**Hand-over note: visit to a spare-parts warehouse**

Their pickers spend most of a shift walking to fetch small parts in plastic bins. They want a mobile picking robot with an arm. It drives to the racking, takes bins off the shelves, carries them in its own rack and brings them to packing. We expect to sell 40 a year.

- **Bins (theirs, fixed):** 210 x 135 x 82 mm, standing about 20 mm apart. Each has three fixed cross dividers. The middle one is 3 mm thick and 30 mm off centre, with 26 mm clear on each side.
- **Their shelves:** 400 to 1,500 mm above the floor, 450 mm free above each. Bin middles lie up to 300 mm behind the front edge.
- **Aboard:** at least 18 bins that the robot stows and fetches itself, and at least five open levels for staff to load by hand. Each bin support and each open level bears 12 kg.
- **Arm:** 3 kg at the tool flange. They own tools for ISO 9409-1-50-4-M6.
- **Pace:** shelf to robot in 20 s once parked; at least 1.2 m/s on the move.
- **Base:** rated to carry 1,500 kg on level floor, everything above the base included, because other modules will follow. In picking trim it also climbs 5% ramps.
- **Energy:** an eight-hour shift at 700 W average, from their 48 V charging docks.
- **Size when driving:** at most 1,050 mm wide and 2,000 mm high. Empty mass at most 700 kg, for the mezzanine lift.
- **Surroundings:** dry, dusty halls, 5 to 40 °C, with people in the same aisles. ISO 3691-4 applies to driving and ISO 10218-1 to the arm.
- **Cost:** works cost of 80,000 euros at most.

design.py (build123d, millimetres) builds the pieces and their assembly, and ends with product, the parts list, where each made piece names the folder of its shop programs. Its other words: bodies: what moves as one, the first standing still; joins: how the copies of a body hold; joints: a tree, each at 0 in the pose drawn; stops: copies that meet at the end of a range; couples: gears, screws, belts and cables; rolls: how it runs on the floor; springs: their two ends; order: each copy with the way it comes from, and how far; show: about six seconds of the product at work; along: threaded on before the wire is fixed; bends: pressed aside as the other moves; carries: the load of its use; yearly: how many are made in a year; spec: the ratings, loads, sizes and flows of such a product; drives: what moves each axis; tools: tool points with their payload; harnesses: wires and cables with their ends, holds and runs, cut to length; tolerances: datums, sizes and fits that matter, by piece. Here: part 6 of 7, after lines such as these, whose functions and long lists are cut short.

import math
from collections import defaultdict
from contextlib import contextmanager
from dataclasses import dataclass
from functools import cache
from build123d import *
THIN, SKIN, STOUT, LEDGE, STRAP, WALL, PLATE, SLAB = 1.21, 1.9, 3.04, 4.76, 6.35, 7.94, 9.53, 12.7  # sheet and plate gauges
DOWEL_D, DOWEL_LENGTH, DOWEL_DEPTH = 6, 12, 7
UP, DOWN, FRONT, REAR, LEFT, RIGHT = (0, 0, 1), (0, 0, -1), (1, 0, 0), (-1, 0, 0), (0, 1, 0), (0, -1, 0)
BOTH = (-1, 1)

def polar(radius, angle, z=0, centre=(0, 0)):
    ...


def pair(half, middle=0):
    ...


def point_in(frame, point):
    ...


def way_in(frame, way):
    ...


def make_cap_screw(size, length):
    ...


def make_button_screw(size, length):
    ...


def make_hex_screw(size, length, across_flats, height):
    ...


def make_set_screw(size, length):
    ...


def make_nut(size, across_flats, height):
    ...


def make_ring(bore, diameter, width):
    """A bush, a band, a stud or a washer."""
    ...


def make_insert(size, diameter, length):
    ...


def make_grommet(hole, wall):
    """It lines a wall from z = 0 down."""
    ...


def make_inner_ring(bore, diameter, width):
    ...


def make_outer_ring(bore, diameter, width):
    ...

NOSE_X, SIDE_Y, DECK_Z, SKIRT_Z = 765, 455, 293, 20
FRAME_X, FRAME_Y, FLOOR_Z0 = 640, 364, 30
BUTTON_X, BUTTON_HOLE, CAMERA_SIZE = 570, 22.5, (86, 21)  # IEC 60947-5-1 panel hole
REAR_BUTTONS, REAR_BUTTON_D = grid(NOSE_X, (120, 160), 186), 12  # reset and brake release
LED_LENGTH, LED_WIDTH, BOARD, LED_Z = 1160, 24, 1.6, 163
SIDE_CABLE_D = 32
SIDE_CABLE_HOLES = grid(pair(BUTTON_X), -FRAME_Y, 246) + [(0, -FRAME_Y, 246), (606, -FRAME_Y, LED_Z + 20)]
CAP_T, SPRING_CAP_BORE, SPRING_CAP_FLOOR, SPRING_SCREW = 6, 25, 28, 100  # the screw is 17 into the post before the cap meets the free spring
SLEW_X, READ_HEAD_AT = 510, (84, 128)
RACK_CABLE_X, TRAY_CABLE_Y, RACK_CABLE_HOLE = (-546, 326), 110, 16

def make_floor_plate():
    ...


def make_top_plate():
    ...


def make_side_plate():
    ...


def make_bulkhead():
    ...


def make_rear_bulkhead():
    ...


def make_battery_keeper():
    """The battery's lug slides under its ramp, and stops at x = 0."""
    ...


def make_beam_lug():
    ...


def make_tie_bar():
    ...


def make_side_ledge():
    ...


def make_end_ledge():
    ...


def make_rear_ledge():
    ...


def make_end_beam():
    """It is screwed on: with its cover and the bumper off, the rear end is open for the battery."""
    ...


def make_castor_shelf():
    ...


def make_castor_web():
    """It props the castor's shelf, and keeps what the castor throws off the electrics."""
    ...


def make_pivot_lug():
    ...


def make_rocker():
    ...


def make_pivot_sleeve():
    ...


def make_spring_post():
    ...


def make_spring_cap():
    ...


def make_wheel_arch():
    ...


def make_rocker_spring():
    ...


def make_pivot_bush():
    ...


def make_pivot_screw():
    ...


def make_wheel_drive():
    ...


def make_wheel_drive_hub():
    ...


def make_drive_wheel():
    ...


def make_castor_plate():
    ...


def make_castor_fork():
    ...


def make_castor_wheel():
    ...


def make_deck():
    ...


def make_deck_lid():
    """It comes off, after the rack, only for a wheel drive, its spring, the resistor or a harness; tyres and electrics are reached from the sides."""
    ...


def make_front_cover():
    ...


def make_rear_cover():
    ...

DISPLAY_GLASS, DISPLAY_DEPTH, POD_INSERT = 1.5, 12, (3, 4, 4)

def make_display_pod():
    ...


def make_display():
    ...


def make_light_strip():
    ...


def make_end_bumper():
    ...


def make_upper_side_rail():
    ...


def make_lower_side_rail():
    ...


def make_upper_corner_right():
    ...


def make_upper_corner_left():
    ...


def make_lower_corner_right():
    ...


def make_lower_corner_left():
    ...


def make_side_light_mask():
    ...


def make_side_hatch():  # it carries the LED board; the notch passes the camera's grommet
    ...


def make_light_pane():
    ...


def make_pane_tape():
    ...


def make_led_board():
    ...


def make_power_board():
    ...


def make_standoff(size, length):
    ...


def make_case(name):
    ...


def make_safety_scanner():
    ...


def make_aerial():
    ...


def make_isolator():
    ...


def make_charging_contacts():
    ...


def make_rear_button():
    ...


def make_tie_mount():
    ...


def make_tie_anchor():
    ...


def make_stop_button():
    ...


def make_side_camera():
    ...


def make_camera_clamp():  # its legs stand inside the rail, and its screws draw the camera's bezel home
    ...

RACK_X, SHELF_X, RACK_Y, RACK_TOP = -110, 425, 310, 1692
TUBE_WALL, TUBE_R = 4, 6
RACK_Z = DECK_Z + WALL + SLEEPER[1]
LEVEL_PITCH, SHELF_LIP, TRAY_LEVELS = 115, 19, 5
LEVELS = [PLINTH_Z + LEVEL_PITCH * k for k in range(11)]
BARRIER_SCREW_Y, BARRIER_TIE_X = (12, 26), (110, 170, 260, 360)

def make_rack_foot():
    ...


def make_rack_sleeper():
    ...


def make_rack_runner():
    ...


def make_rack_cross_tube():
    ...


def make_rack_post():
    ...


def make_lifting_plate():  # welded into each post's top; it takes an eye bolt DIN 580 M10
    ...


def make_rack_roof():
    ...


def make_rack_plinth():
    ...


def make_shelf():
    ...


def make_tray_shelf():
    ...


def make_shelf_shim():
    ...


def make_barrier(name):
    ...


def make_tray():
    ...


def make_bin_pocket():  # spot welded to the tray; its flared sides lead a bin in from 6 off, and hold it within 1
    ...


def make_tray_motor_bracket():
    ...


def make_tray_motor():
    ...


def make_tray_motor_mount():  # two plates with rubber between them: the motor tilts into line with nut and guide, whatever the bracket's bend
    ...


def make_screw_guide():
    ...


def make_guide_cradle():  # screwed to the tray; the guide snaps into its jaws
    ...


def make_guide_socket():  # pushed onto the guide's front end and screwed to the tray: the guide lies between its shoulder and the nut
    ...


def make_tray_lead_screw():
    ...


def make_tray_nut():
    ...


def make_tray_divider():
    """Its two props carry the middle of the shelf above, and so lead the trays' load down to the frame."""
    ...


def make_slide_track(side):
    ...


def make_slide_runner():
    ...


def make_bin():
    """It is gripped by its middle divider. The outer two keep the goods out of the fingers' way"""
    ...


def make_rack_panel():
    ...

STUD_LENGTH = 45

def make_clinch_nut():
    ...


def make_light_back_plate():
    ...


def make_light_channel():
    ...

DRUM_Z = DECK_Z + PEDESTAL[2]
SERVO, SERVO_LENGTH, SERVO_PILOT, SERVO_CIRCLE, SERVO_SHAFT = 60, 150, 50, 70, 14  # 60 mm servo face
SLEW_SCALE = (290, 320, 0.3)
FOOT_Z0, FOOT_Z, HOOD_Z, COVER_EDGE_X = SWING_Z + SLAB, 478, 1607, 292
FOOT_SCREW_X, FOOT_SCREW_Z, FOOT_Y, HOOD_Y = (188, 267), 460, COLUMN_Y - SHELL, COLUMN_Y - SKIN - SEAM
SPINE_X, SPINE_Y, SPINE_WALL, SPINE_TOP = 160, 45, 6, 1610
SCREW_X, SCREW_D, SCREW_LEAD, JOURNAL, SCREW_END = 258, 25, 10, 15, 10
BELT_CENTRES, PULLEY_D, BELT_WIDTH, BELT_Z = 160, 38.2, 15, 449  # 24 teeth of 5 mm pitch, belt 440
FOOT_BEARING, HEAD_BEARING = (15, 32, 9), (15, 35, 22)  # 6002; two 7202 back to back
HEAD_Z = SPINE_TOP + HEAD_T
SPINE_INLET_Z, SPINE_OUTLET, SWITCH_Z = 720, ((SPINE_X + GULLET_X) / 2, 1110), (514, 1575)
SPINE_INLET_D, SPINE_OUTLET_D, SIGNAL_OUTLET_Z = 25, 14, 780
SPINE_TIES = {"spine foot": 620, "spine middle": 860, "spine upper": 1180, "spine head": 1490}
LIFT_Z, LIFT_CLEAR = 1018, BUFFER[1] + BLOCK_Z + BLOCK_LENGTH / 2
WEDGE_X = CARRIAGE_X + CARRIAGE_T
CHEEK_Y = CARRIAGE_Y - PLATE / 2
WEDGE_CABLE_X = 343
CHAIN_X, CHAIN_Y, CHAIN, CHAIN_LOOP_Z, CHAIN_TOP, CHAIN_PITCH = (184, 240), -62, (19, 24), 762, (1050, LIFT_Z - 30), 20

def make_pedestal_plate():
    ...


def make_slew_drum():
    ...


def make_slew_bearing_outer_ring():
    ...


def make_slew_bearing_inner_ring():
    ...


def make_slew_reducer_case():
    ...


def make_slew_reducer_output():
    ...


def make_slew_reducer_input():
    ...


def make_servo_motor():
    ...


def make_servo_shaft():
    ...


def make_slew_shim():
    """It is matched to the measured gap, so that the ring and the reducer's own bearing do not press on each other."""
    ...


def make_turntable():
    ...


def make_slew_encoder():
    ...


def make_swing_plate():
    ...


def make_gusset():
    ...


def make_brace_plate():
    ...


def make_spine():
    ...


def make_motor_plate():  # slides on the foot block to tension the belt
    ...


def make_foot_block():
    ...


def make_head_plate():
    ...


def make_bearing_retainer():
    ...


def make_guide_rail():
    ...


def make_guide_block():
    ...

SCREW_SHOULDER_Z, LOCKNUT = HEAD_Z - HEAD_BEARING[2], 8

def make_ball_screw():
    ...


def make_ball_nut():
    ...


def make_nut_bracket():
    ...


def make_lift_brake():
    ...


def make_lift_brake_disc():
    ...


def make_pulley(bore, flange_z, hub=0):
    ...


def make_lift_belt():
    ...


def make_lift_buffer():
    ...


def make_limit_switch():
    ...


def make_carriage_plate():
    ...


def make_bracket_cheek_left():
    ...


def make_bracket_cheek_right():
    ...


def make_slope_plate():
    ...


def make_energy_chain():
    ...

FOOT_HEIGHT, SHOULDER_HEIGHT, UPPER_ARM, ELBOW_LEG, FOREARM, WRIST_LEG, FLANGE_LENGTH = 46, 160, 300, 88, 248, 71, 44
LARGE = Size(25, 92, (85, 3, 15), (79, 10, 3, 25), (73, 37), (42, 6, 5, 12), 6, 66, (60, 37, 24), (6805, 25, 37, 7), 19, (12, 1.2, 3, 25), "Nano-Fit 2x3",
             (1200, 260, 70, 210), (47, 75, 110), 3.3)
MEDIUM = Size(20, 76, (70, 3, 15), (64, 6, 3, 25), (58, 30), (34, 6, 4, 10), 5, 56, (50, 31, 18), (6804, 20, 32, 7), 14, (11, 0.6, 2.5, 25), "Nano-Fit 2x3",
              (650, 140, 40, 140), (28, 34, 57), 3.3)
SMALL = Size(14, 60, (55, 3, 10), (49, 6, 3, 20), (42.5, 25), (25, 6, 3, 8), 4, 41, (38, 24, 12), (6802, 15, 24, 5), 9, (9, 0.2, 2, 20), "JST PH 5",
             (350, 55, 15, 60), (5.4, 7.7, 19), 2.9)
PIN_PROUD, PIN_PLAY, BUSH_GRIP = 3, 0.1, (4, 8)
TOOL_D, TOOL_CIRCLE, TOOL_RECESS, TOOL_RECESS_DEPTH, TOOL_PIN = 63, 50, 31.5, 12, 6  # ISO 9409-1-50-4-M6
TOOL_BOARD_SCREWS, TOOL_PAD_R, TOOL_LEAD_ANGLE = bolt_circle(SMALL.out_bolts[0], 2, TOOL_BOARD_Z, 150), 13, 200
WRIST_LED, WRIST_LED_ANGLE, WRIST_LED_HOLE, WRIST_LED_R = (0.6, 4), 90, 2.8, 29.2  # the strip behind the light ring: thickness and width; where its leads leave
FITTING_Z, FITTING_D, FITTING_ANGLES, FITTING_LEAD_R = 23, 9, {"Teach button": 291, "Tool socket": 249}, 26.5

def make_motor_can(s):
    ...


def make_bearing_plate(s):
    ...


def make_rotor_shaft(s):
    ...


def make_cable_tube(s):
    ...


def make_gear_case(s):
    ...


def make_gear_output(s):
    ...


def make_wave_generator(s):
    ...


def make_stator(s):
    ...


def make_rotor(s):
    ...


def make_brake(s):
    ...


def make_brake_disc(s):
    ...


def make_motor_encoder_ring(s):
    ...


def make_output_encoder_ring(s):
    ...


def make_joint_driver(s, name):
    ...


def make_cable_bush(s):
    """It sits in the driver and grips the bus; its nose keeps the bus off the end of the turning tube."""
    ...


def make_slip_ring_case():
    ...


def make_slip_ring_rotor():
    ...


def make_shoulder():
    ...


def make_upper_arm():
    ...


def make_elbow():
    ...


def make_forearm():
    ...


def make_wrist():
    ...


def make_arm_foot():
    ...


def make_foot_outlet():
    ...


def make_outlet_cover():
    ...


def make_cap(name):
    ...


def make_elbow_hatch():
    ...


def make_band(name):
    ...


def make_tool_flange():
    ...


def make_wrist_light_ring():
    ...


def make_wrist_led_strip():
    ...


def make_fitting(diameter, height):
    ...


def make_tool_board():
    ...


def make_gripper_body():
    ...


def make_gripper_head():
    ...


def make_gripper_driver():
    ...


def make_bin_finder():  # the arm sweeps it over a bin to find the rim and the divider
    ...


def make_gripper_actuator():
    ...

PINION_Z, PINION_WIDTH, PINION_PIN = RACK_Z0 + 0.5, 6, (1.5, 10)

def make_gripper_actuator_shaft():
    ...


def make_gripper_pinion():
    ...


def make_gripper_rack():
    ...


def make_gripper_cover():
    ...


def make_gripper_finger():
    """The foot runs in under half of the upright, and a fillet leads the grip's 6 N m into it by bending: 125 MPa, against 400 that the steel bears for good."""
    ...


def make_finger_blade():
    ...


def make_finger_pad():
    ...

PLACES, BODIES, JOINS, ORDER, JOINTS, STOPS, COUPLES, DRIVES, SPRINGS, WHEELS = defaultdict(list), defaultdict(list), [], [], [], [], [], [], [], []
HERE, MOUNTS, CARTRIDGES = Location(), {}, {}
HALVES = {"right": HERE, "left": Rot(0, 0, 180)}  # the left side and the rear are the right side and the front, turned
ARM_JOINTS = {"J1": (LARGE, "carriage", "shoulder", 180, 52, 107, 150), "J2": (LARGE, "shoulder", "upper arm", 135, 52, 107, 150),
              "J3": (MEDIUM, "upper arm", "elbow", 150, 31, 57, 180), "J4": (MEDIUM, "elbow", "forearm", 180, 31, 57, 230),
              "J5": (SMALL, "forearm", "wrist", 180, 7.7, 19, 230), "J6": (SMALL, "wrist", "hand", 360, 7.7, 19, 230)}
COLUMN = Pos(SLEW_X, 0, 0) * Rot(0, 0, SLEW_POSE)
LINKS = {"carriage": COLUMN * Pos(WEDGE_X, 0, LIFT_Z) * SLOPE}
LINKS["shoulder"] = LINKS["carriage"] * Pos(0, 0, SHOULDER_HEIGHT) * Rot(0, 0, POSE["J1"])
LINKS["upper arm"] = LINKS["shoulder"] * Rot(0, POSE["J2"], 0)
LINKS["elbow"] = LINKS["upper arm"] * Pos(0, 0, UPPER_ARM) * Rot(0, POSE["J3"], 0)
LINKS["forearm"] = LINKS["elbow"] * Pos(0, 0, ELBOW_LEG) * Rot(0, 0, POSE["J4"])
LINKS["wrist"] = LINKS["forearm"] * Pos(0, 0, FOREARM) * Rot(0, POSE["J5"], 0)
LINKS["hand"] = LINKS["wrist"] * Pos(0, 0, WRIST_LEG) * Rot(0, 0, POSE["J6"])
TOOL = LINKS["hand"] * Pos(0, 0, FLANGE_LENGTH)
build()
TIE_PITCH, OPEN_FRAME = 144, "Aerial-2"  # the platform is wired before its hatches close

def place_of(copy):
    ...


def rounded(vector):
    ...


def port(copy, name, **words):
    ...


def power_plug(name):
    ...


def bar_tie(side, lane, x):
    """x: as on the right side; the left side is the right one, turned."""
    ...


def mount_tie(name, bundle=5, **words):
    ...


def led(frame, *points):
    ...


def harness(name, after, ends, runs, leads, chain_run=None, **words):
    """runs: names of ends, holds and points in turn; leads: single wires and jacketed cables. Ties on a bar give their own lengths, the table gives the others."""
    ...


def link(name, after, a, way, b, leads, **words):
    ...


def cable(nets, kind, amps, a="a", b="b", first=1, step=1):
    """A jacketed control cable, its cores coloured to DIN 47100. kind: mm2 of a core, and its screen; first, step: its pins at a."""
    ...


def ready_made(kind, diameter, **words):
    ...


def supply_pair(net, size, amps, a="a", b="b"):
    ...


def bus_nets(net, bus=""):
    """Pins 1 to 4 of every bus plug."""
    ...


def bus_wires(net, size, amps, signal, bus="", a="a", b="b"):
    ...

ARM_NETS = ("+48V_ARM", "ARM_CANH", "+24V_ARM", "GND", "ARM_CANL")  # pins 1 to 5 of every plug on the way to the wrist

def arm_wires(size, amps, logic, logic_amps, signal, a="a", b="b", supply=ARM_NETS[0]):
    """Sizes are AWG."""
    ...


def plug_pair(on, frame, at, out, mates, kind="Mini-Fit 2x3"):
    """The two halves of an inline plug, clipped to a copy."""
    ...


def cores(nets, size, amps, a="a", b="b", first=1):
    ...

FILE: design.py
def wire_power():
    open_frame, closed_ends, wide = OPEN_FRAME, "Charging contacts-1", {"pitch": 9}
    heavy, tap_wire = "10 mm2 silicone", "6 mm2 silicone"
    link("Battery lead", closed_ends, port("Battery-1", "out", keyed="grey housing"), [], port("Isolator-1", "line", **wide), supply_pair("+48V", heavy, 47))
    link("Charge lead", closed_ends, port("Battery-1", "charge", keyed="blue housing"), [], port("Charging contacts-1", "line", **wide), supply_pair("CHARGE", heavy, 40))
    link("Main lead", closed_ends, port("Isolator-1", "load", **wide),
         [(-700, 75, 160), (-690, 160, 200), *(bar_tie("left", "power", x) for x in (610, 500))], port("Contactor-1", "line", after=open_frame, **wide), supply_pair("+48V", heavy, 47))
    link("Contactor bridge", open_frame, port("Contactor-1", "load", **wide), [(-378, 268, 175)], port("Contactor-2", "line", **wide), supply_pair("+48VK", heavy, 27))
    link("Wheel supply", open_frame, port("Contactor-1", "load_tap", **wide),
         [(-300, 180, 180), (-234, 168, 178), (-200, 110, 140), mount_tie("wheel supply", 13), (-200, -110, 140), (-234, -168, 178), (-330, -205, 175)],
         port("Wheel controller-1", "line", **wide), supply_pair("+48VK", heavy, 42))
    link("Converter supply", open_frame, port("Contactor-1", "line_tap", **wide), [(-392, 215, 195), (-335, 285, 200)], port("Converter-1", "line", **wide), supply_pair("+48V", tap_wire, 5))
    link("Drive rail", open_frame, port("Contactor-2", "load_tap", **wide), [(-320, 250, 205), (-240, 200, 232), *(bar_tie("left", "power", x) for x in (170, -260)), (300, 215, 215), (275, 275, 135), (262, 305, 66)],
         {**power_plug("drive rail"), "out": REAR}, supply_pair("+48VM", tap_wire, 27))
    link("Logic rail", open_frame, port("Converter-1", "out"), [(-262, 222, 200), (-228, 222, 240), *(bar_tie("left", "logic", x) for x in (150, -150)), (234, 222, 240), (305, 195, 170)],
         power_plug("converter"), supply_pair("+24V", "AWG16 silicone", 7.5))
    link("Resistor lead", open_frame, port("Braking resistor-1", "line"), [(-150, -105, 100), (-205, -180, 80), mount_tie("resistor"), (-234, -210, 172), (-272, -240, 145)],
         port("Wheel controller-1", "resistor", pitch=6), cores(("BRAKE R+", "BRAKE R-"), "AWG16 silicone", 16))
    drives = dict(zip(HALVES, ("Wheel drive-1", "Wheel drive-2")))
    for side, way in (("right", [(0, -150, 220), *(bar_tie("right", "power", x) for x in (-90, -190)), (-280, -235, 225), (-370, -290, 160)]),
                      ("left", [(-50, 112, 200), (-170, 80, 180), mount_tie("left motor", 8), (-212, -110, 175), (-234, -170, 200), (-325, -245, 190)])):
        link(f"{side.title()} wheel motor", open_frame, port(drives[side], "power"), way, port("Wheel controller-1", side, pitch=6, row=FRONT),
             cores([f"{side} {phase}" for phase in "UVW"], "2.5 mm2 silicone", 20))
    for name, socket, unit, nets, amps, mount, rises, descent in (
            ("Wheel signals", "signal", "Wheel controller-1", ("+5V", "0V", "DATA+", "DATA-", "BRAKE+", "BRAKE-"), 0.5, mount_tie("wheel signals", 9),
             ([(-45, -95, 215), (-170, 50, 255)], [(-10, 110, 225), (-170, 75, 262)]), [(-216, -110, 255), (-234, -160, 225), (-295, -205, 190)]),
            ("Wheel speeds", "speed", "Safety controller-1", ("+5V", "0V", "SIN+", "SIN-", "COS+", "COS-"), 0.1, mount_tie("wheel speeds", 9),
             ([(30, -80, 215), (170, 50, 255)], [(30, 95, 220), (170, 70, 262)]), [(216, -110, 255), (234, -165, 225), (290, -235, 195)])):
        ends = {key: end for side, drive in drives.items() for key, end in ((side, port(drive, socket, keyed="labels")), (f"{side} in", port(unit, f"{side}_{socket}", keyed="labels")))}
        harness(name, open_frame, ends, [run for side, rise in zip(drives, rises) for run in ([side, *rise, mount], [mount, *descent, f"{side} in"])],
                [cable([f"{side} {socket} {net}" for net in nets], "0.14 screened robot", amps, side, f"{side} in") for side in drives])
    link("Bus to wheels", open_frame, power_plug("wheels"),
         [(340, 150, 170), (234, 140, 178), (205, 85, 105), mount_tie("wheel bus", 7), (195, -110, 120), (165, -185, 230), *(bar_tie("right", "control", x) for x in (110, -160)), (-228, -205, 235), (-275, -270, 195)],
         port("Wheel controller-1", "can", keyed="labels"), [cable(bus_nets("+24V_WHEELS"), "0.5 screened", 1.2)])
    for name, unit, way, amps in (("safety", "Safety controller-1", [(345, 130, 140), (262, 105, 148), mount_tie("safety bus", 7), (262, -150, 160), (320, -260, 185)], 1),
                                  ("computer", "Computer-1", [(362, 150, 180)], 2.5)):
        link(f"Bus to {name}", open_frame, power_plug(name), way, port(unit, "supply", keyed="labels"), [cable(bus_nets(f"+24V_{name.upper()}"), "0.5 screened", amps)])
    link("Bus to battery", open_frame, port("Wheel controller-1", "battery"), [(-405, -235, 205), *(bar_tie("right", "control", x) for x in (-470, -590)), (-665, -120, 250)],
         port("Battery-1", "can", keyed="grey housing"), [cable(("CANH", "CANL"), "0.25 screened", 0.05)])
    link("Arm and tray buses", open_frame, power_plug("buses"), [(365, 250, 165), (325, 130, 195)], port("Computer-1", "buses", keyed="labels"),
         [cable(("ARM_CANL", "ARM_CANH", "TRAY_CANH", "TRAY_CANL"), "0.25 screened", 0.05)])
    link("Arm bus to safety", open_frame, port("Computer-1", "arm_bus"), [(318, -120, 180), (332, -220, 190)], port("Safety controller-1", "arm_bus"),
         [cable(("ARM_CANL", "ARM_CANH"), "0.25 screened", 0.05)])
    link("Torque off", open_frame, port("Safety controller-1", "torque_off", keyed="labels"),
         [(285, -265, 195), (228, -180, 238), *(bar_tie("right", "data", x) for x in (160, -160)), (-228, -180, 236), (-300, -280, 180)], port("Wheel controller-1", "torque_off", keyed="labels"),
         [cable(("STO1+", "STO1-", "STO2+", "STO2-"), "0.14", 0.05)])
    buttons = {name: port(f"Rear button-{k + 1}", "contacts", keyed="labels") for k, name in enumerate(("reset", "release"))}
    fork = bar_tie("right", "camera", -575)
    harness("Rear buttons", "Rear button nut-2", {"a": port("Safety controller-1", "buttons", keyed="labels", after=open_frame), **buttons},
            [["a", (310, -280, 210), (230, -222, 243), *(bar_tie("right", "logic", x) for x in (160, 30)), bar_tie("right", "camera", -100), fork, (-680, -135, 215), "reset"],
             [fork, (-685, -170, 215), "release"]],
            [cable((f"{name} 13", f"{name} 14"), "0.14", 0.05, b=name, first=1 + 2 * k) for k, name in enumerate(buttons)])
    fork = bar_tie("left", "control", 270)
    harness("Contactor coils", open_frame, {"a": port("Safety controller-1", "coils"), "k1": port("Contactor-1", "coil", keyed="labels"), "k2": port("Contactor-2", "coil", keyed="labels")},
            [["a", (290, -195, 170), (234, -140, 178), (208, -80, 118), mount_tie("coils", 7), (195, 110, 135), (160, 185, 230), bar_tie("left", "control", -100), fork, (-360, 207, 205), "k1"],
             [fork, (-360, 280, 225), "k2"]],
            [cable([f"K{k} {net}" for net in ("A1", "A2", "21", "22")], "0.14", 0.3, b=f"k{k}", first=4 * k - 3) for k in (1, 2)])
    coax, rise = ready_made("RG174 coax", 2.8), ((712, 335, 240), (655, 215, 248))
    link("Front aerial", open_frame, port("Aerial-1", "lead"), [*rise, *(bar_tie("left", "aerial", x) for x in (-590, -460)), (415, 195, 232), (385, 130, 235)],
         port("Computer-1", "front_aerial", keyed="either socket will do"), coax)
    link("Rear aerial", open_frame, port("Aerial-2", "lead"),
         [*led(HALVES["left"], *rise), *(bar_tie("right", "aerial", x) for x in (-590, 110)), (170, -190, 235), (234, -120, 232), (280, -50, 190)],
         port("Computer-1", "rear_aerial", keyed="either socket will do"), coax)


def wire_side(side, number):
    half, open_frame, hole_z = HALVES[side], OPEN_FRAME, SIDE_CABLE_HOLES[0][2]
    ahead = 1 if side == "right" else -1  # the safety controller and the computer stand in the front half
    buttons = {name: port(f"Stop button-{2 * number - 1 + k}", "contacts") for k, name in enumerate(("s1", "s2"))}
    ends = {"a": port("Safety controller-1", side, keyed="labels"), **buttons, "scan": port(f"Safety scanner-{number}", "io")}
    to_button = [led(half, (x * 0.97, -260, hole_z), (x, -FRAME_Y, hole_z - 4)) for x in pair(BUTTON_X)]
    back, aft, fore, fork, last = (bar_tie(side, "safety", x) for x in (-490, *pair(45, 360 if ahead > 0 else -150), 490, 655))
    start, rise = ("a", (360, -250, 205)) if ahead > 0 else (mount_tie("left safety", 9), (160, 150, 205))
    crossing = [] if ahead > 0 else [["a", (335, -195, 185), (234, -125, 190), (212, -60, 152), start]]
    harness(f"{side.title()} safety", open_frame, ends,
            [*crossing, [start, rise, aft, back, *to_button[0], "s1"], [start, rise, fore, fork, *to_button[1], "s2"], [fork, last, *led(half, (697, -270, 225)), "scan"]],
            [*(cable([f"{side} {name} {net}" for net in (11, 12, 21, 22)], "0.14", 0.05, b=name, first=1 + 4 * k) for k, name in enumerate(buttons)),
             cable([f"{side} scanner {net}" for net in ("+24V", "0V", "OSSD1", "OSSD2", "A1", "A2", "B1", "B2")], "0.14", 0.3, b="scan", first=9)])
    rack_x = RACK_CABLE_X[ahead > 0]
    lamps = {"side": {"board": f"LED board-{number}", "ref": "J1", "after": f"@{side} hatch"}, "rack": {"board": f"LED board-{number + 2}", "ref": "J1"},
             "near": port(f"Light strip-{2 * number - 1}", "in"), "far": port(f"Light strip-{6 - 2 * number}", "in")}
    back, aft, fore, riser, fork, last = (bar_tie(side, "lights", x) for x in (-620, *pair(40, 135 if ahead > 0 else -375), abs(rack_x) - 70, 530, 620))
    start, rise = (mount_tie("right lights", 9), (145, -150, 195)) if ahead > 0 else ("a", (378, 218, 190))
    crossing = [["a", (345, 120, 160), (234, 110, 175), (212, 55, 132), start]] if ahead > 0 else []
    harness(f"{side.title()} lights", open_frame, {"a": power_plug(f"{side} lights"), **lamps},
            [*crossing, [start, rise, aft, back, *led(half, (-700, -214, 200)), "far"],
             [start, rise, fore, riser, fork, last, *led(half, (700, -214, 200)), "near"],
             [fork, *led(half, (590, -270, 215), (606, -345, LED_Z + 20), (603, -FRAME_Y - 9, LED_Z + 10)), "side"],
             [riser, *led(half, (abs(rack_x) - 20, -190, 268), (abs(rack_x), -40, 268)), (rack_x, 0, DECK_Z), (rack_x, 0, RACK_Z + 20), "rack"]],
            [cable((f"+24V_{side.upper()}>+24V", "GND"), "0.14", 0.3, b=name, first=k + 1, step=len(lamps)) for k, name in enumerate(lamps)])
    usb, ethernet = ready_made("USB cable", 4, amps=0.6), ready_made("Cat6 slim patch cable", 4)
    link(f"{side.title()} camera", open_frame, port("Computer-1", side, keyed="labels"),
         [(268, -130 * ahead, 230), (228, -185 * ahead, 248), *(bar_tie(side, "camera", x * ahead) for x in (180, 80)),
          *led(half, (10 * ahead, -215, 268), (0, -FRAME_Y, hole_z - 6))], port(f"Side camera-{number}", "usb"), usb)
    lead_in = [(385, -130, 230)] if ahead > 0 else [(285, 70, 215), (255, 165, 240)]
    link(f"{side.title()} scanner data", open_frame, port("Computer-1", "front" if ahead > 0 else "rear", keyed="labels"),
         [*lead_in, *(bar_tie(side, "data", x) for x in (-165, 30, 255, 460, 600)[3 * (ahead > 0):]), *led(half, (660, -205, 236), (679, -280, 215))],
         port(f"Safety scanner-{number}", "data"), ethernet)
    if side == "right":
        link("Display lead", open_frame, port("Computer-1", "display", keyed="labels"), [(390, 125, 230), *(bar_tie("left", "data", x) for x in (-460, -600)), (675, 100, 240)],
             port("Display-1", "usb"), usb)


def wire_trays():
    bus, alike = [cable(bus_nets("+48V_TRAYS", "TRAY_"), "0.25 screened", 1)], {"keyed": "the two bus sockets are alike and in parallel"}
    x, y = RACK_CABLE_X[1], TRAY_CABLE_Y
    feed, guard = (plug_pair("Rack cross tube-1", HERE, (RACK_X + SHELF_X + 4, side * 175, RACK_Z + 20), (0, -side, 0), mates, "Micro-Fit 2x2")
                   for side, mates in ((1, ("Tray feed.b", "Tray riser 1.a")), (-1, ("Barrier feed.b", "Barriers.a"))))  # the rack is unplugged here
    through_deck = {side: [(x, side * y, DECK_Z), (x, side * y, RACK_Z + 4)] for side in BOTH}
    link("Tray feed", "@rack", {**power_plug("trays"), "after": OPEN_FRAME}, [(405, 245, 170), (430, 205, 235), bar_tie("left", "control", -385), (335, 150, 258), *through_deck[1]],
         feed[0], bus)
    nets, ends = ("barrier +24V", "barrier 0V", "barrier OSSD1", "barrier OSSD2"), ("emitter", "receiver")
    link("Barrier feed", "@rack", port("Safety controller-1", "trays", keyed="labels", after=OPEN_FRAME),
         [(365, -235, 175), (425, -210, 230), bar_tie("right", "control", 385), (335, -150, 258), *through_deck[-1]], guard[0], [cable(nets, "0.14", 0.1)])
    on_bench = {name: MOUNTS[f"{name} {len(BARRIER_TIE_X)}"] for name in ends}  # each cable is tied under its shelf before that goes in
    low, high = ([mount_tie(f"{name} {k}", 4, after=on_bench[name]) for k in range(len(BARRIER_TIE_X), 0, -1)] for name in ends)
    harness("Barriers", "Rack roof-1", {"a": {**guard[1], "after": "@rack"}, **{name: port(f"Barrier {name}-2", "front", keyed="labels", after=on_bench[name]) for name in ends}},
            [["a", (326, -222, RACK_Z + 32), (295, -231, RACK_Z + 40), *low, "emitter"],
             ["a", *(mount_tie(f"barrier riser {level + 1}", 4) for level in range(TRAY_LEVELS)), (312, -240, LEVELS[TRAY_LEVELS] - SHELF_LIP - 10), *high, "receiver"]],
            [cable(nets[:2], "0.14", 0.05, b="emitter"), cable(nets, "0.14", 0.05, b="receiver")])
    for name, count in zip(ends, (2, 4)):
        link(f"Barrier {name} link", MOUNTS[f"{name} 2"], port(f"Barrier {name}-2", "rear", keyed="labels"), [], port(f"Barrier {name}-1", "front", keyed="labels"),
             cores([net.replace("OSSD", "cascade ") for net in nets[:count]], "AWG26", 0.05))
    start, way, after = feed[1], [], "@rack"
    for level in range(TRAY_LEVELS):
        sides = ["front", "rear"] if level % 2 == 0 else ["rear", "front"]
        first, second = (f"Tray motor-{2 * level + 1 + (side == 'front')}" for side in sides)
        link(f"Tray riser {level + 1}", after, start, [*way, mount_tie(f"riser {level + 1}", 6)], port(first, sides[0], **alike), bus)
        link(f"Tray link {level + 1}", "Rack roof-1", port(first, sides[1], **alike), [mount_tie(f"level {level + 1}", 6)], port(second, sides[0], **alike), bus)
        start, way, after = port(second, sides[1], **alike), [], MOUNTS[f"riser {TRAY_LEVELS}"]


def wire_column():
    slew, tell, early = Pos(SLEW_X, 0, 0), {"keyed": "housings of two polarisations"}, {"after": OPEN_FRAME}
    logic, arm_bus = ("+24V_COLUMN", "AWG24 PTFE flex", 1, "AWG24 PTFE flex"), (20, 6, 24, 1.6, 24)
    link("Column supply", "@slew unit", {**power_plug("slew"), **early}, [(392, 290, 135), (398, 150, 115), mount_tie("slew supply"), (440, -45, 62), (478, -68, 100)], port("Servo motor-1", "power"),
         supply_pair("+48V_SLEW", "AWG16 PTFE flex", 10), cover="braid")
    link("Column bus", "@slew unit", {**power_plug("column"), **early}, [(388, 205, 115), (402, 135, 95), mount_tie("column bus", 6), (465, -20, 62), (495, -45, 105)], port("Servo motor-1", "in", **tell),
         [cable(bus_nets(logic[0]), "0.25 screened", 1)])
    link("Read head lead", "Slew encoder-1", port("Slew encoder-1", "lead"), [*led(slew, (80, 100, 258), (45, -30, 250)), mount_tie("read head"), (525, -100, 135), (410, -130, 150), (355, -195, 175)],
         port("Safety controller-1", "slew", keyed="labels", fitted_in_place=True), [cable([f"slew {net}" for net in ("+24V", "0V", "CLOCK+", "CLOCK-", "DATA+", "DATA-")], "0.14 screened", 0.1)])
    column_plugs = plug_pair("Gusset-2", COLUMN, (100, FOOT_Y - 10, 700), REAR, ("Slew loop.arm", "Lift loop.a"))
    foot_plugs = plug_pair("Carriage plate-1", COLUMN, (WEDGE_X + 5, 0, LIFT_Z - 62), RIGHT, ("Arm lead.b", "Lift loop.b"))
    start, under, over = (mount_tie(name, 6) for name in ("slew loop", "under slew", "over slew"))
    harness("Slew loop", "@lift axis",
            {"lift feed": {**power_plug("lift"), **early}, "arm feed": {**power_plug("arm"), **early}, "a": port("Servo motor-1", "out", after="Slew encoder-1", **tell),
             "lift": port("Servo motor-2", "power"), "arm": column_plugs[0], "b": port("Servo motor-2", "in", **tell)},
            [["lift feed", (395, 275, 150), (404, 135, 125), start, *led(slew, (-20, -15, 85)), under, *led(slew, (0, 0, DRUM_Z), (0, 0, FOOT_Z0)), over, *led(COLUMN, (66, -6, 680)), "lift"],
             ["arm feed", (395, 260, 140), (404, 135, 120), start], ["a", *led(slew, (4, -34, 128)), under], [over, *led(COLUMN, (72, -10, 675)), "b"], [over, *led(COLUMN, (66, 45, 680)), "arm"]],
            supply_pair("+48V_LIFT", "AWG16 PTFE flex", 10, "lift feed", "lift") + arm_wires(*arm_bus, "arm feed", "arm") + bus_wires(*logic), cover="braid")
    x, z = SPINE_OUTLET
    fixed, moving = ({"by": holder, "at": rounded(point_in(COLUMN, (at, CHAIN_Y, top + 3))), "along": DOWN, "after": holder}
                     for holder, at, top in zip(("Energy chain-1", "Saddle-1"), CHAIN_X, CHAIN_TOP))
    harness("Lift loop", "Energy chain-1", {"a": column_plugs[1], "b": {**foot_plugs[1], "after": "Saddle-1", "fitted_in_place": True}},  # its crimped end is threaded bare
            [["a", *led(COLUMN, (136, 35, 712), (SPINE_X, -5, SPINE_INLET_Z), (x, -10, 770), (x, -20, z - 25), (x, -SPINE_Y, z), (x - 4, CHAIN_Y, z - 20)), fixed],
             [fixed, *led(COLUMN, (sum(CHAIN_X) / 2, CHAIN_Y, CHAIN_LOOP_Z - 28)), moving],
             [moving, *led(COLUMN * Pos(0, 0, LIFT_Z), (CHAIN_X[1] + 2, -80, 0), (275, -90, 0), (325, -90, 0), (WEDGE_CABLE_X, -CHEEK_Y, 0)), {**mount_tie("bracket", 3), "after": "Saddle-1"},
              *led(COLUMN, (WEDGE_X + 18, 45, LIFT_Z - 30)), "b"]], arm_wires(*arm_bus), chain_run=1, cover="twisted")
    link("Arm lead", "@arm", driver_port("J1", "bore", after="@J1 drive"), [*bore_way("J1"), *led(LINKS["carriage"], (0, -5, -25)), *led(COLUMN, (WEDGE_X + 35, -35, LIFT_Z - 12)),
                                                                          mount_tie("J1 hub", 4), *led(COLUMN, (WEDGE_X + 12, -48, LIFT_Z - 56))],
         foot_plugs[0], arm_wires(22, 6, 24, 1.6, 26), cover="braid")
    units = {"low": port("Limit switch-1", "lead"), "high": port("Limit switch-2", "lead"), "brake": port("Lift brake-1", "lead"), "beacon": port("Beacon-1", "lead")}
    foot, middle, upper, head = (mount_tie(name, 9) for name in SPINE_TIES)
    fork = {"at": rounded(point_in(COLUMN, (x, SPINE_Y + 12, HEAD_Z + 5))), "along": UP}
    harness("Column signals", "@lift axis", {"a": port("Servo motor-2", "io", fitted_in_place=True), **units},
            [["a", *led(COLUMN, (120, 8, 705), (SPINE_X, 5, SPINE_INLET_Z), (x, 15, 755), (x, SPINE_Y, SIGNAL_OUTLET_Z), (x, SPINE_Y + 15, 805)), middle, upper, head,
              *led(COLUMN, (x, SPINE_Y + 12, SPINE_TOP)), fork], [middle, *led(COLUMN, (x + 16, SPINE_Y + 12, 885), (x + 34, SPINE_Y + 12, 855), (x + 22, SPINE_Y + 12, 770)), foot, *led(COLUMN, (220, 58, 530)), "low"],
             [head, *led(COLUMN, (222, 58, 1565)), "high"], [fork, *led(COLUMN, (200, 15, HEAD_Z + 30)), "brake"], [fork, *led(COLUMN, (215, 15, HEAD_Z + 40)), "beacon"]],
            [cable((f"{name} +", f"{name} -"), "0.14", 0.5 if name == "brake" else 0.1, b=name, first=1 + 2 * k) for k, name in enumerate(units)])


def driver_port(joint, name, **words):
    return port(CARTRIDGES[joint]["driver"], name, **({"keyed": "the two bus sockets are alike and in parallel"} if name in ("bore", "link") and joint != "J4" else {}), **words)


def bore_way(joint):
    """From the bush in a joint's driver through its cable tube to its output: this stretch takes the twist."""
    s, bush = ARM_JOINTS[joint][0], CARTRIDGES[joint]["bush"]
    grip, mouth = led(place_of(bush), (0, 0, s.board_z + sum(BUSH_GRIP) / 2), (0, 0, s.out_z))
    return [{"by": bush, "at": grip, "along": rounded(way_in(place_of(bush), UP))}, mouth]


def wire_arm():
    for joint, parts in CARTRIDGES.items():
        size, amps = {LARGE: ("AWG20 PTFE", 8), MEDIUM: ("AWG22 PTFE", 5), SMALL: ("AWG26 PTFE", 1.4)}[ARM_JOINTS[joint][0]]
        link(f"{joint} motor leads", parts["driver"], port(parts["stator"], "lead"), [], driver_port(joint, "motor"), cores([f"{joint} {phase}" for phase in "UVW"], size, amps))
        link(f"{joint} brake leads", parts["driver"], port(parts["brake"], "lead"), [], driver_port(joint, "brake"), cores((f"{joint} BRAKE+", f"{joint} BRAKE-"), "AWG26 PTFE", 0.3))
    thick, thin = arm_wires(22, 5, 24, 1.3, 26), arm_wires(26, 2, 26, 0.8, 26, supply="+48V_WRIST")
    tool = bus_wires("+24V_ARM", "AWG30 PTFE flex", 0.5, "AWG30 PTFE flex", "ARM_")
    threaded, on_bench = {"fitted_in_place": True}, {joint: {"after": parts["driver"]} for joint, parts in CARTRIDGES.items()}
    link("J1 to J2", "@J2 drive", driver_port("J1", "link"), [], driver_port("J2", "link"), thick)
    link("J2 to J3", "@elbow and forearm", driver_port("J2", "bore"),
         [*bore_way("J2"), mount_tie("J2 hub", LARGE.bundle), *led(LINKS["upper arm"], (0, -92, 100), (0, -82, 220)), mount_tie("J3 hub", MEDIUM.bundle), *bore_way("J3")[::-1]],
         driver_port("J3", "bore"), thick, cover="braid")
    link("J3 to J4", "@J3 drive", driver_port("J3", "link"), [mount_tie("J3 driver", MEDIUM.bundle), *led(LINKS["elbow"], (6, 15, 32)), *bore_way("J4")[::-1]],
         driver_port("J4", "bore", **on_bench["J4"]), thick, cover="braid")
    link("J4 to J5", "@wrist", driver_port("J4", "link", **on_bench["J4"]),
         [mount_tie("J4 driver", SMALL.bundle, after=MOUNTS["J4 driver"]), *led(LINKS["forearm"], (0, -29, 100), (0, -50, 140), (0, -54, 200)), mount_tie("J5 hub", SMALL.bundle),
          *bore_way("J5")[::-1]], driver_port("J5", "bore", **threaded), thin, cover="braid")
    link("J5 to J6", "@J5 drive", driver_port("J5", "link"), [], driver_port("J6", "link", **on_bench["J6"]), thin)
    link("Slip ring leads", "Slip ring case-1", port("Slip ring case-1", "lead"), [], driver_port("J6", "bore"),
         [[net, a, f"b.{ARM_NETS.index(net) + 1}", *rest] for net, a, _, *rest in tool])
    link("Tool board leads", "Tool board-1", port("Slip ring rotor-1", "lead"), led(LINKS["hand"], (0, 0, SMALL.out_z)), port("Tool board-1", "bus"), tool)
    for name, angle in FITTING_ANGLES.items():
        link(f"{name} leads", "Tool board-1", port(f"{name}-1", "lead"), led(LINKS["hand"], polar(FITTING_LEAD_R - 7, angle, FLANGE_LENGTH - 2.5)),
             port("Tool board-1", name), cores([f"{name} {k + 1}" for k in range(4 if name == "Tool socket" else 2)], "AWG30 PTFE", 0.5 if name == "Tool socket" else 0.05))
    rise = [polar(radius, WRIST_LED_ANGLE, FLANGE_LENGTH + z) for radius, z in ((WRIST_LED_R, -9), (20, -2.5))]
    link("Wrist light leads", "Tool board-1", port("Wrist LED strip-1", "lead", pitch=0.6), led(LINKS["hand"], *rise), port("Tool board-1", "light"),
         cores(("LED +5V", "LED DATA", "LED 0V"), "AWG32 PTFE", 0.08))
    slack = [polar(TOOL_PAD_R + 0.3, TOOL_LEAD_ANGLE + 45 * k, k - 1) for k in range(1, 7)]  # three quarters of a turn round the motor: enough to plug in with the head held off
    link("Gripper lead", "Gripper body-1", port("Tool board-1", "tool"), led(TOOL, *slack), port("Gripper driver-1", "in"), tool)
    link("Gripper motor leads", "Gripper driver-1", port("Gripper actuator-1", "lead"), [], port("Gripper driver-1", "motor", pitch=1),
         cores([f"grip {net}" for net in ("U", "V", "W", "+5V", "0V", "H1", "H2", "H3")], "AWG32 PTFE", 0.3))
    link("Bin finder leads", "Gripper driver-1", port("Bin finder-1", "lead"), [], port("Gripper driver-1", "finder", pitch=1),
         cores([f"finder {net}" for net in ("+3V3", "0V", "SDA", "SCL")], "AWG32 PTFE", 0.03))


wire_power()
wire_side("right", 1)
wire_side("left", 2)
wire_trays()
wire_column()
wire_arm()


def in_tree_order(joints, body="platform"):
    return [later for joint in joints if joint["on"] == body for later in [joint, *in_tree_order(joints, joint["moves"])]]


def every(piece):
    return [f"{piece}-{k + 1}" for k in range(len(PLACES[piece]))]


def copies(name, piece):
    return [place * piece for place in PLACES[name]]


if __name__ == "__main__":
    assembly = Compound(children=[
        *copies("Floor plate", make_floor_plate()),  # Floor plate
        *copies("Pivot lug", make_pivot_lug()),  # Pivot lug
        *copies("Spring post", make_spring_post()),  # Spring post
        *copies("Battery keeper", make_battery_keeper()),  # Battery keeper
        *copies("Side plate", make_side_plate()),  # Side plate
        *copies("Rear bulkhead", make_rear_bulkhead()),  # Rear bulkhead
        *copies("Bulkhead", make_bulkhead()),  # Bulkhead
        *copies("Castor web", make_castor_web()),  # Castor web
        *copies("Castor shelf", make_castor_shelf()),  # Castor shelf
        *copies("Tie bar", make_tie_bar()),  # Tie bar
        *copies("Side ledge", make_side_ledge()),  # Side ledge
        *copies("Beam lug", make_beam_lug()),  # Beam lug
        *copies("End ledge", make_end_ledge()),  # End ledge
        *copies("Rear ledge", make_rear_ledge()),  # Rear ledge
        *copies("Top plate", make_top_plate()),  # Top plate
        *copies("Castor plate", make_castor_plate()),  # Castor plate
        *copies("Castor fork", make_castor_fork()),  # Castor fork
        *copies("Castor wheel", make_castor_wheel()),  # Castor wheel
        *copies("Cap screw M8x16 with lock patch", make_cap_screw(8, 16)),  # Cap screw M8x16 with lock patch
        *copies("Rocker", make_rocker()),  # Rocker
        *copies("Pivot sleeve", make_pivot_sleeve()),  # Pivot sleeve
        *copies("Pivot bush", make_pivot_bush()),  # Pivot bush
        *copies("Wheel drive", make_wheel_drive()),  # Wheel drive
        *copies("Wheel drive hub", make_wheel_drive_hub()),  # Wheel drive hub
        *copies("Cap screw M8x35 with lock patch", make_cap_screw(8, 35)),  # Cap screw M8x35 with lock patch
        *copies("Pivot screw", make_pivot_screw()),  # Pivot screw
        *copies("Pivot nut", make_nut(12, 18, 14.4)),  # Pivot nut
        *copies("Rocker spring", make_rocker_spring()),  # Rocker spring
        *copies("Spring cap", make_spring_cap()),  # Spring cap
        *copies("Spring screw with lock patch", make_hex_screw(10, SPRING_SCREW, 16, 6.4)),  # Spring screw with lock patch
        *copies("Wheel arch", make_wheel_arch()),  # Wheel arch
        *copies("Button screw M4x8 with lock patch", make_button_screw(4, 8)),  # Button screw M4x8 with lock patch
        *copies("Drive wheel", make_drive_wheel()),  # Drive wheel
        *copies("Cap screw M8x20 with lock patch", make_cap_screw(8, 20)),  # Cap screw M8x20 with lock patch
        *copies("Lower corner right", make_lower_corner_right()),  # Lower corner right
        *copies("Lower corner left", make_lower_corner_left()),  # Lower corner left
        *copies("Battery", make_case("Battery")),  # Battery
        *copies("Cap screw M8x12 with lock patch", make_cap_screw(8, 12)),  # Cap screw M8x12 with lock patch
        *copies("Contactor", make_case("Contactor")),  # Contactor
        *copies("Cap screw M5x12 with lock patch", make_cap_screw(5, 12)),  # Cap screw M5x12 with lock patch
        *copies("Converter", make_case("Converter")),  # Converter
        *copies("Wheel controller", make_case("Wheel controller")),  # Wheel controller
        *copies("Safety controller", make_case("Safety controller")),  # Safety controller
        *copies("Computer", make_case("Computer")),  # Computer
        *copies("Braking resistor", make_case("Braking resistor")),  # Braking resistor
        *copies("Standoff M3x10", make_standoff(3, 10)),  # Standoff M3x10
        *copies("Power board", make_power_board()),  # Power board
        *copies("Button screw M3x6 with lock patch", make_button_screw(3, 6)),  # Button screw M3x6 with lock patch
        *copies("Tie mount", make_tie_mount()),  # Tie mount
        *copies("Side grommet", make_grommet(SIDE_CABLE_D, WALL)),  # Side grommet
        *copies("End beam", make_end_beam()),  # End beam
        *copies("Button screw M8x16 with lock patch", make_button_screw(8, 16)),  # Button screw M8x16 with lock patch
        *copies("Safety scanner", make_safety_scanner()),  # Safety scanner
        *copies("Aerial", make_aerial()),  # Aerial
        *copies("Side hatch", make_side_hatch()),  # Side hatch
        *copies("Clinch nut", make_clinch_nut()),  # Clinch nut
        *copies("LED board", make_led_board()),  # LED board
        *copies("End bumper", make_end_bumper()),  # End bumper
        *copies("Lower side rail", make_lower_side_rail()),  # Lower side rail
        *copies("Side light mask", make_side_light_mask()),  # Side light mask
        *copies("Pane tape", make_pane_tape()),  # Pane tape
        *copies("Light pane", make_light_pane()),  # Light pane
        *copies("Upper side rail", make_upper_side_rail()),  # Upper side rail
        *copies("Side camera", make_side_camera()),  # Side camera
        *copies("Camera clamp", make_camera_clamp()),  # Camera clamp
        *copies("Stop button", make_stop_button()),  # Stop button
        *copies("Stop button nut", make_nut(22, 27, 5)),  # Stop button nut
        *copies("Light strip", make_light_strip()),  # Light strip
        *copies("Front cover", make_front_cover()),  # Front cover
        *copies("Display pod", make_display_pod()),  # Display pod
        *copies("Pod insert", make_insert(*POD_INSERT)),  # Pod insert
        *copies("Button screw M3x5 with lock patch", make_button_screw(3, 5)),  # Button screw M3x5 with lock patch
        *copies("Display", make_display()),  # Display
        *copies("Button screw M4x12 with lock patch", make_button_screw(4, 12)),  # Button screw M4x12 with lock patch

        *copies("Rear cover", make_rear_cover()),  # Rear cover
        *copies("Isolator", make_isolator()),  # Isolator
        *copies("Charging contacts", make_charging_contacts()),  # Charging contacts
        *copies("Rear button", make_rear_button()),  # Rear button
        *copies("Rear button nut", make_nut(REAR_BUTTON_D, 16, 3)),  # Rear button nut
        *copies("Upper corner right", make_upper_corner_right()),  # Upper corner right
        *copies("Upper corner left", make_upper_corner_left()),  # Upper corner left
        *copies("Deck", make_deck()),  # Deck
        *copies("Deck lid", make_deck_lid()),  # Deck lid
        *copies("Deck grommet", make_grommet(RACK_CABLE_HOLE, SKIN)),  # Deck grommet
        *copies("Rack sleeper", make_rack_sleeper()),  # Rack sleeper
        *copies("Rack foot", make_rack_foot()),  # Rack foot
        *copies("Rack runner", make_rack_runner()),  # Rack runner
        *copies("Rack post", make_rack_post()),  # Rack post
        *copies("Lifting plate", make_lifting_plate()),  # Lifting plate
        *copies("Rack cross tube", make_rack_cross_tube()),  # Rack cross tube
        *copies("Sleeper grommet", make_grommet(RACK_CABLE_HOLE, TUBE_WALL)),  # Sleeper grommet
        *copies("Rack plinth", make_rack_plinth()),  # Rack plinth
        *copies("Barrier emitter", make_barrier("Barrier emitter")),  # Barrier emitter
        *copies("Button screw M3x8 with lock patch", make_button_screw(3, 8)),  # Button screw M3x8 with lock patch
        *copies("Tray divider", make_tray_divider()),  # Tray divider
        *copies("Slide track rear", make_slide_track(-1)),  # Slide track rear
        *copies("Slide runner", make_slide_runner()),  # Slide runner
        *copies("Slide track front", make_slide_track(1)),  # Slide track front
        *copies("Button screw M4x6 with lock patch", make_button_screw(4, 6)),  # Button screw M4x6 with lock patch
        *copies("Tray motor bracket", make_tray_motor_bracket()),  # Tray motor bracket
        *copies("Tray", make_tray()),  # Tray
        *copies("Guide cradle", make_guide_cradle()),  # Guide cradle
        *copies("Tray motor", make_tray_motor()),  # Tray motor
        *copies("Tray motor mount", make_tray_motor_mount()),  # Tray motor mount
        *copies("Tray lead screw", make_tray_lead_screw()),  # Tray lead screw
        *copies("Tray nut", make_tray_nut()),  # Tray nut
        *copies("Screw guide", make_screw_guide()),  # Screw guide
        *copies("Guide socket", make_guide_socket()),  # Guide socket
        *copies("Bin pocket", make_bin_pocket()),  # Bin pocket
        *copies("Bin", make_bin()),  # Bin
        *copies("Tray shelf", make_tray_shelf()),  # Tray shelf
        *copies("Shelf shim", make_shelf_shim()),  # Shelf shim
        *copies("Shelf", make_shelf()),  # Shelf
        *copies("Barrier receiver", make_barrier("Barrier receiver")),  # Barrier receiver
        *copies("Rack roof", make_rack_roof()),  # Rack roof
        *copies("Button screw M8x20 with lock patch", make_button_screw(8, 20)),  # Button screw M8x20 with lock patch
        *copies("Light back plate", make_light_back_plate()),  # Light back plate
        *copies("Light channel", make_light_channel()),  # Light channel
        *copies("Rack panel", make_rack_panel()),  # Rack panel
        *copies("Panel stud", make_ring(0, 4, STUD_LENGTH)),  # Panel stud
        *copies("Panel nut", make_nut(4, 7, 5)),  # Panel nut
        *copies("Pedestal plate", make_pedestal_plate()),  # Pedestal plate
        *copies("Slew reducer case", make_slew_reducer_case()),  # Slew reducer case
        *copies("Slew reducer output", make_slew_reducer_output()),  # Slew reducer output
        *copies("Slew reducer input", make_slew_reducer_input()),  # Slew reducer input
        *copies("Cap screw M8x50 with lock patch", make_cap_screw(8, 50)),  # Cap screw M8x50 with lock patch
        *copies("Servo motor", make_servo_motor()),  # Servo motor
        *copies("Servo shaft", make_servo_shaft()),  # Servo shaft
        *copies("Cap screw M5x16 with lock patch", make_cap_screw(5, 16)),  # Cap screw M5x16 with lock patch
        *copies("Dowel", make_ring(0, DOWEL_D, DOWEL_LENGTH)),  # Dowel
        *copies("Slew drum", make_slew_drum()),  # Slew drum
        *copies("Drum plug", make_set_screw(8, 8)),  # Drum plug
        *copies("Slew encoder", make_slew_encoder()),  # Slew encoder
        *copies("Cap screw M4x50 with lock patch", make_cap_screw(4, 50)),  # Cap screw M4x50 with lock patch
        *copies("Slew bearing outer ring", make_slew_bearing_outer_ring()),  # Slew bearing outer ring
        *copies("Slew bearing inner ring", make_slew_bearing_inner_ring()),  # Slew bearing inner ring
        *copies("Slew shim", make_slew_shim()),  # Slew shim
        *copies("Turntable", make_turntable()),  # Turntable
        *copies("Cap screw M8x90 with lock patch", make_cap_screw(8, 90)),  # Cap screw M8x90 with lock patch
        *copies("Cap screw M10x30 with lock patch", make_cap_screw(10, 30)),  # Cap screw M10x30 with lock patch
        *copies("Swing plate", make_swing_plate()),  # Swing plate
        *copies("Gusset", make_gusset()),  # Gusset
        *copies("Brace plate", make_brace_plate()),  # Brace plate
        *copies("Slew scale", make_ring(*SLEW_SCALE)),  # Slew scale
        *copies("Spine", make_spine()),  # Spine
        *copies("Inlet grommet", make_grommet(SPINE_INLET_D, SPINE_WALL)),  # Inlet grommet
        *copies("Outlet grommet", make_grommet(SPINE_OUTLET_D, SPINE_WALL)),  # Outlet grommet
        *copies("Guide rail", make_guide_rail()),  # Guide rail
        *copies("Cap screw M5x20 with lock patch", make_cap_screw(5, 20)),  # Cap screw M5x20 with lock patch
        *copies("Foot block", make_foot_block()),  # Foot block
        *copies("Cap screw M8x40 with lock patch", make_cap_screw(8, 40)),  # Cap screw M8x40 with lock patch
        *copies("Lift buffer", make_lift_buffer()),  # Lift buffer
        *copies("Guide block", make_guide_block()),  # Guide block
        *copies("Ball screw", make_ball_screw()),  # Ball screw
        *copies("Ball nut", make_ball_nut()),  # Ball nut
        *copies("Nut bracket", make_nut_bracket()),  # Nut bracket
        *copies("Cap screw M6x20 with lock patch", make_cap_screw(6, 20)),  # Cap screw M6x20 with lock patch
        *copies("Foot bearing outer ring", make_outer_ring(*FOOT_BEARING)),  # Foot bearing outer ring
        *copies("Foot bearing inner ring", make_inner_ring(*FOOT_BEARING)),  # Foot bearing inner ring
        *copies("Head plate", make_head_plate()),  # Head plate
        *copies("Head bearing outer ring", make_outer_ring(*HEAD_BEARING)),  # Head bearing outer ring
        *copies("Head bearing inner ring", make_inner_ring(*HEAD_BEARING)),  # Head bearing inner ring
        *copies("Screw locknut", make_nut(JOURNAL, 22, LOCKNUT)),  # Screw locknut
        *copies("Bearing retainer", make_bearing_retainer()),  # Bearing retainer
        *copies("Lift brake", make_lift_brake()),  # Lift brake
        *copies("Lift brake disc", make_lift_brake_disc()),  # Lift brake disc
        *copies("Cap screw M4x45 with lock patch", make_cap_screw(4, 45)),  # Cap screw M4x45 with lock patch
        *copies("Motor plate", make_motor_plate()),  # Motor plate
        *copies("Cap screw M6x16 with lock patch", make_cap_screw(6, 16)),  # Cap screw M6x16 with lock patch
        *copies("Cap screw M5x14 with lock patch", make_cap_screw(5, 14)),  # Cap screw M5x14 with lock patch
        *copies("Screw pulley", make_pulley(SCREW_END, BELT_WIDTH + 0.5)),  # Screw pulley
        *copies("Lift belt", make_lift_belt()),  # Lift belt
        *copies("Motor pulley", make_pulley(SERVO_SHAFT, -2, 10)),  # Motor pulley
        *copies("Limit switch", make_limit_switch()),  # Limit switch
        *copies("Button screw M3x14 with lock patch", make_button_screw(3, 14)),  # Button screw M3x14 with lock patch
        *copies("Carriage plate", make_carriage_plate()),  # Carriage plate
        *copies("Bracket cheek right", make_bracket_cheek_right()),  # Bracket cheek right
        *copies("Bracket cheek left", make_bracket_cheek_left()),  # Bracket cheek left
        *copies("Cap screw M4x20 with lock patch", make_cap_screw(4, 20)),  # Cap screw M4x20 with lock patch
        *copies("Slope plate", make_slope_plate()),  # Slope plate
        *copies("Cap screw M4x16 with lock patch", make_cap_screw(4, 16)),  # Cap screw M4x16 with lock patch
        *copies("Energy chain", make_energy_chain()),  # Energy chain
        *copies("Button screw M4x10 with lock patch", make_button_screw(4, 10)),  # Button screw M4x10 with lock patch
        *copies("Standoff M4x33", make_standoff(4, 33)),  # Standoff M4x33
        *copies("Standoff M4x22", make_standoff(4, 22)),  # Standoff M4x22
        *copies("Standoff M4x8", make_standoff(4, 8)),  # Standoff M4x8
        *copies("Shoulder", make_shoulder()),  # Shoulder
        *copies("Motor can 25", make_motor_can(LARGE)),  # Motor can 25
        *copies("Wave spring 25", make_ring(LARGE.bearing[2] - 4, LARGE.bearing[2] - 0.2, 1.2)),  # Wave spring 25
        *copies("Rotor bearing outer ring 25", make_outer_ring(*LARGE.bearing[1:])),  # Rotor bearing outer ring 25
        *copies("Rotor bearing inner ring 25", make_inner_ring(*LARGE.bearing[1:])),  # Rotor bearing inner ring 25
        *copies("Stator 25", make_stator(LARGE)),  # Stator 25
        *copies("Rotor shaft 25", make_rotor_shaft(LARGE)),  # Rotor shaft 25
        *copies("Rotor 25", make_rotor(LARGE)),  # Rotor 25
        *copies("Bearing plate 25", make_bearing_plate(LARGE)),  # Bearing plate 25
        *copies("Gear case 25", make_gear_case(LARGE)),  # Gear case 25
        *copies("Gear output 25", make_gear_output(LARGE)),  # Gear output 25
        *copies("Wave generator 25", make_wave_generator(LARGE)),  # Wave generator 25
        *copies("Cable tube 25", make_cable_tube(LARGE)),  # Cable tube 25
        *copies("Brake 25", make_brake(LARGE)),  # Brake 25
        *copies("Brake disc 25", make_brake_disc(LARGE)),  # Brake disc 25
        *copies("Motor encoder ring 25", make_motor_encoder_ring(LARGE)),  # Motor encoder ring 25
        *copies("Output encoder ring 25", make_output_encoder_ring(LARGE)),  # Output encoder ring 25
        *copies("Joint driver 25", make_joint_driver(LARGE, "Joint driver 25")),  # Joint driver 25
        *copies("Cap screw M3x25 with lock patch", make_cap_screw(3, 25)),  # Cap screw M3x25 with lock patch
        *copies("Cable bush 25", make_cable_bush(LARGE)),  # Cable bush 25
        *copies("Arm foot", make_arm_foot()),  # Arm foot
        *copies("Foot seal band", make_band("Foot seal band")),  # Foot seal band
        *copies("Foot outlet", make_foot_outlet()),  # Foot outlet
        *copies("Outlet cover", make_outlet_cover()),  # Outlet cover
        *copies("Button screw M3x20 with lock patch", make_button_screw(3, 20)),  # Button screw M3x20 with lock patch
        *copies("Upper arm", make_upper_arm()),  # Upper arm
        *copies("Tie anchor", make_tie_anchor()),  # Tie anchor
        *copies("Elbow", make_elbow()),  # Elbow
        *copies("Forearm seal band", make_band("Forearm seal band")),  # Forearm seal band
        *copies("Forearm", make_forearm()),  # Forearm
        *copies("Motor can 20", make_motor_can(MEDIUM)),  # Motor can 20
        *copies("Wave spring 20", make_ring(MEDIUM.bearing[2] - 4, MEDIUM.bearing[2] - 0.2, 1.2)),  # Wave spring 20
        *copies("Rotor bearing outer ring 20", make_outer_ring(*MEDIUM.bearing[1:])),  # Rotor bearing outer ring 20
        *copies("Rotor bearing inner ring 20", make_inner_ring(*MEDIUM.bearing[1:])),  # Rotor bearing inner ring 20
        *copies("Stator 20", make_stator(MEDIUM)),  # Stator 20
        *copies("Rotor shaft 20", make_rotor_shaft(MEDIUM)),  # Rotor shaft 20
        *copies("Rotor 20", make_rotor(MEDIUM)),  # Rotor 20
        *copies("Bearing plate 20", make_bearing_plate(MEDIUM)),  # Bearing plate 20
        *copies("Gear case 20", make_gear_case(MEDIUM)),  # Gear case 20
        *copies("Gear output 20", make_gear_output(MEDIUM)),  # Gear output 20
        *copies("Wave generator 20", make_wave_generator(MEDIUM)),  # Wave generator 20
        *copies("Cable tube 20", make_cable_tube(MEDIUM)),  # Cable tube 20
        *copies("Brake 20", make_brake(MEDIUM)),  # Brake 20
        *copies("Brake disc 20", make_brake_disc(MEDIUM)),  # Brake disc 20
        *copies("Motor encoder ring 20", make_motor_encoder_ring(MEDIUM)),  # Motor encoder ring 20
        *copies("Output encoder ring 20", make_output_encoder_ring(MEDIUM)),  # Output encoder ring 20
        *copies("Forearm driver", make_joint_driver(MEDIUM, "Forearm driver")),  # Forearm driver
        *copies("Cap screw M2.5x25 with lock patch", make_cap_screw(2.5, 25)),  # Cap screw M2.5x25 with lock patch
        *copies("Cable bush 20", make_cable_bush(MEDIUM)),  # Cable bush 20
        *copies("Cap screw M4x10 with lock patch", make_cap_screw(4, 10)),  # Cap screw M4x10 with lock patch
        *copies("Joint driver 20", make_joint_driver(MEDIUM, "Joint driver 20")),  # Joint driver 20
        *copies("Wrist", make_wrist()),  # Wrist
        *copies("Wrist seal band", make_band("Wrist seal band")),  # Wrist seal band
        *copies("Motor can 14", make_motor_can(SMALL)),  # Motor can 14
        *copies("Wave spring 14", make_ring(SMALL.bearing[2] - 4, SMALL.bearing[2] - 0.2, 1.2)),  # Wave spring 14
        *copies("Rotor bearing outer ring 14", make_outer_ring(*SMALL.bearing[1:])),  # Rotor bearing outer ring 14
        *copies("Rotor bearing inner ring 14", make_inner_ring(*SMALL.bearing[1:])),  # Rotor bearing inner ring 14
        *copies("Stator 14", make_stator(SMALL)),  # Stator 14
        *copies("Rotor shaft 14", make_rotor_shaft(SMALL)),  # Rotor shaft 14
        *copies("Rotor 14", make_rotor(SMALL)),  # Rotor 14
        *copies("Bearing plate 14", make_bearing_plate(SMALL)),  # Bearing plate 14
        *copies("Gear case 14", make_gear_case(SMALL)),  # Gear case 14
        *copies("Gear output 14", make_gear_output(SMALL)),  # Gear output 14
        *copies("Wave generator 14", make_wave_generator(SMALL)),  # Wave generator 14
        *copies("Cable tube 14", make_cable_tube(SMALL)),  # Cable tube 14
        *copies("Brake 14", make_brake(SMALL)),  # Brake 14
        *copies("Brake disc 14", make_brake_disc(SMALL)),  # Brake disc 14
        *copies("Motor encoder ring 14", make_motor_encoder_ring(SMALL)),  # Motor encoder ring 14
        *copies("Output encoder ring 14", make_output_encoder_ring(SMALL)),  # Output encoder ring 14
        *copies("Joint driver 14", make_joint_driver(SMALL, "Joint driver 14")),  # Joint driver 14
        *copies("Cap screw M2x20 with lock patch", make_cap_screw(2, 20)),  # Cap screw M2x20 with lock patch
        *copies("Slip ring case", make_slip_ring_case()),  # Slip ring case
        *copies("Slip ring rotor", make_slip_ring_rotor()),  # Slip ring rotor
        *copies("Cap screw M3x20 with lock patch", make_cap_screw(3, 20)),  # Cap screw M3x20 with lock patch
        *copies("Cable bush 14", make_cable_bush(SMALL)),  # Cable bush 14
        *copies("Tool flange", make_tool_flange()),  # Tool flange
        *copies("Wrist LED strip", make_wrist_led_strip()),  # Wrist LED strip
        *copies("Wrist light ring", make_wrist_light_ring()),  # Wrist light ring
        *copies("Teach button", make_fitting(14, 3)),  # Teach button
        *copies("Tool socket", make_fitting(16, 7)),  # Tool socket
        *copies("Tool pin", make_ring(0, TOOL_PIN, 12)),  # Tool pin
        *copies("Cap screw M3x8 with lock patch", make_cap_screw(3, 8)),  # Cap screw M3x8 with lock patch
        *copies("Tool board", make_tool_board()),  # Tool board
        *copies("Button screw M2.5x8 with lock patch", make_button_screw(2.5, 8)),  # Button screw M2.5x8 with lock patch
        *copies("Gripper body", make_gripper_body()),  # Gripper body
        *copies("Gripper head", make_gripper_head()),  # Gripper head
        *copies("Bin finder", make_bin_finder()),  # Bin finder
        *copies("Gripper actuator", make_gripper_actuator()),  # Gripper actuator
        *copies("Gripper actuator shaft", make_gripper_actuator_shaft()),  # Gripper actuator shaft
        *copies("Cap screw M2x6 with lock patch", make_cap_screw(2, 6)),  # Cap screw M2x6 with lock patch
        *copies("Gripper driver", make_gripper_driver()),  # Gripper driver
        *copies("Gripper plug", make_set_screw(4, 5)),  # Gripper plug
        *copies("Gripper pinion", make_gripper_pinion()),  # Gripper pinion
        *copies("Pinion pin", make_ring(0, *PINION_PIN)),  # Pinion pin
        *copies("Gripper rack", make_gripper_rack()),  # Gripper rack
        *copies("Gripper cover", make_gripper_cover()),  # Gripper cover
        *copies("Gripper finger", make_gripper_finger()),  # Gripper finger
        *copies("Cap screw M2.5x16 with lock patch", make_cap_screw(2.5, 16)),  # Cap screw M2.5x16 with lock patch
        *copies("Finger blade", make_finger_blade()),  # Finger blade
        *copies("Finger pad", make_finger_pad()),  # Finger pad
        *copies("Cap screw M3x6 with lock patch", make_cap_screw(3, 6)),  # Cap screw M3x6 with lock patch
        *copies("Elbow hatch", make_elbow_hatch()),  # Elbow hatch
        *copies("Shoulder cap", make_cap("Shoulder cap")),  # Shoulder cap
        *copies("Elbow cap", make_cap("Elbow cap")),  # Elbow cap
        *copies("Wrist cap", make_cap("Wrist cap")),  # Wrist cap
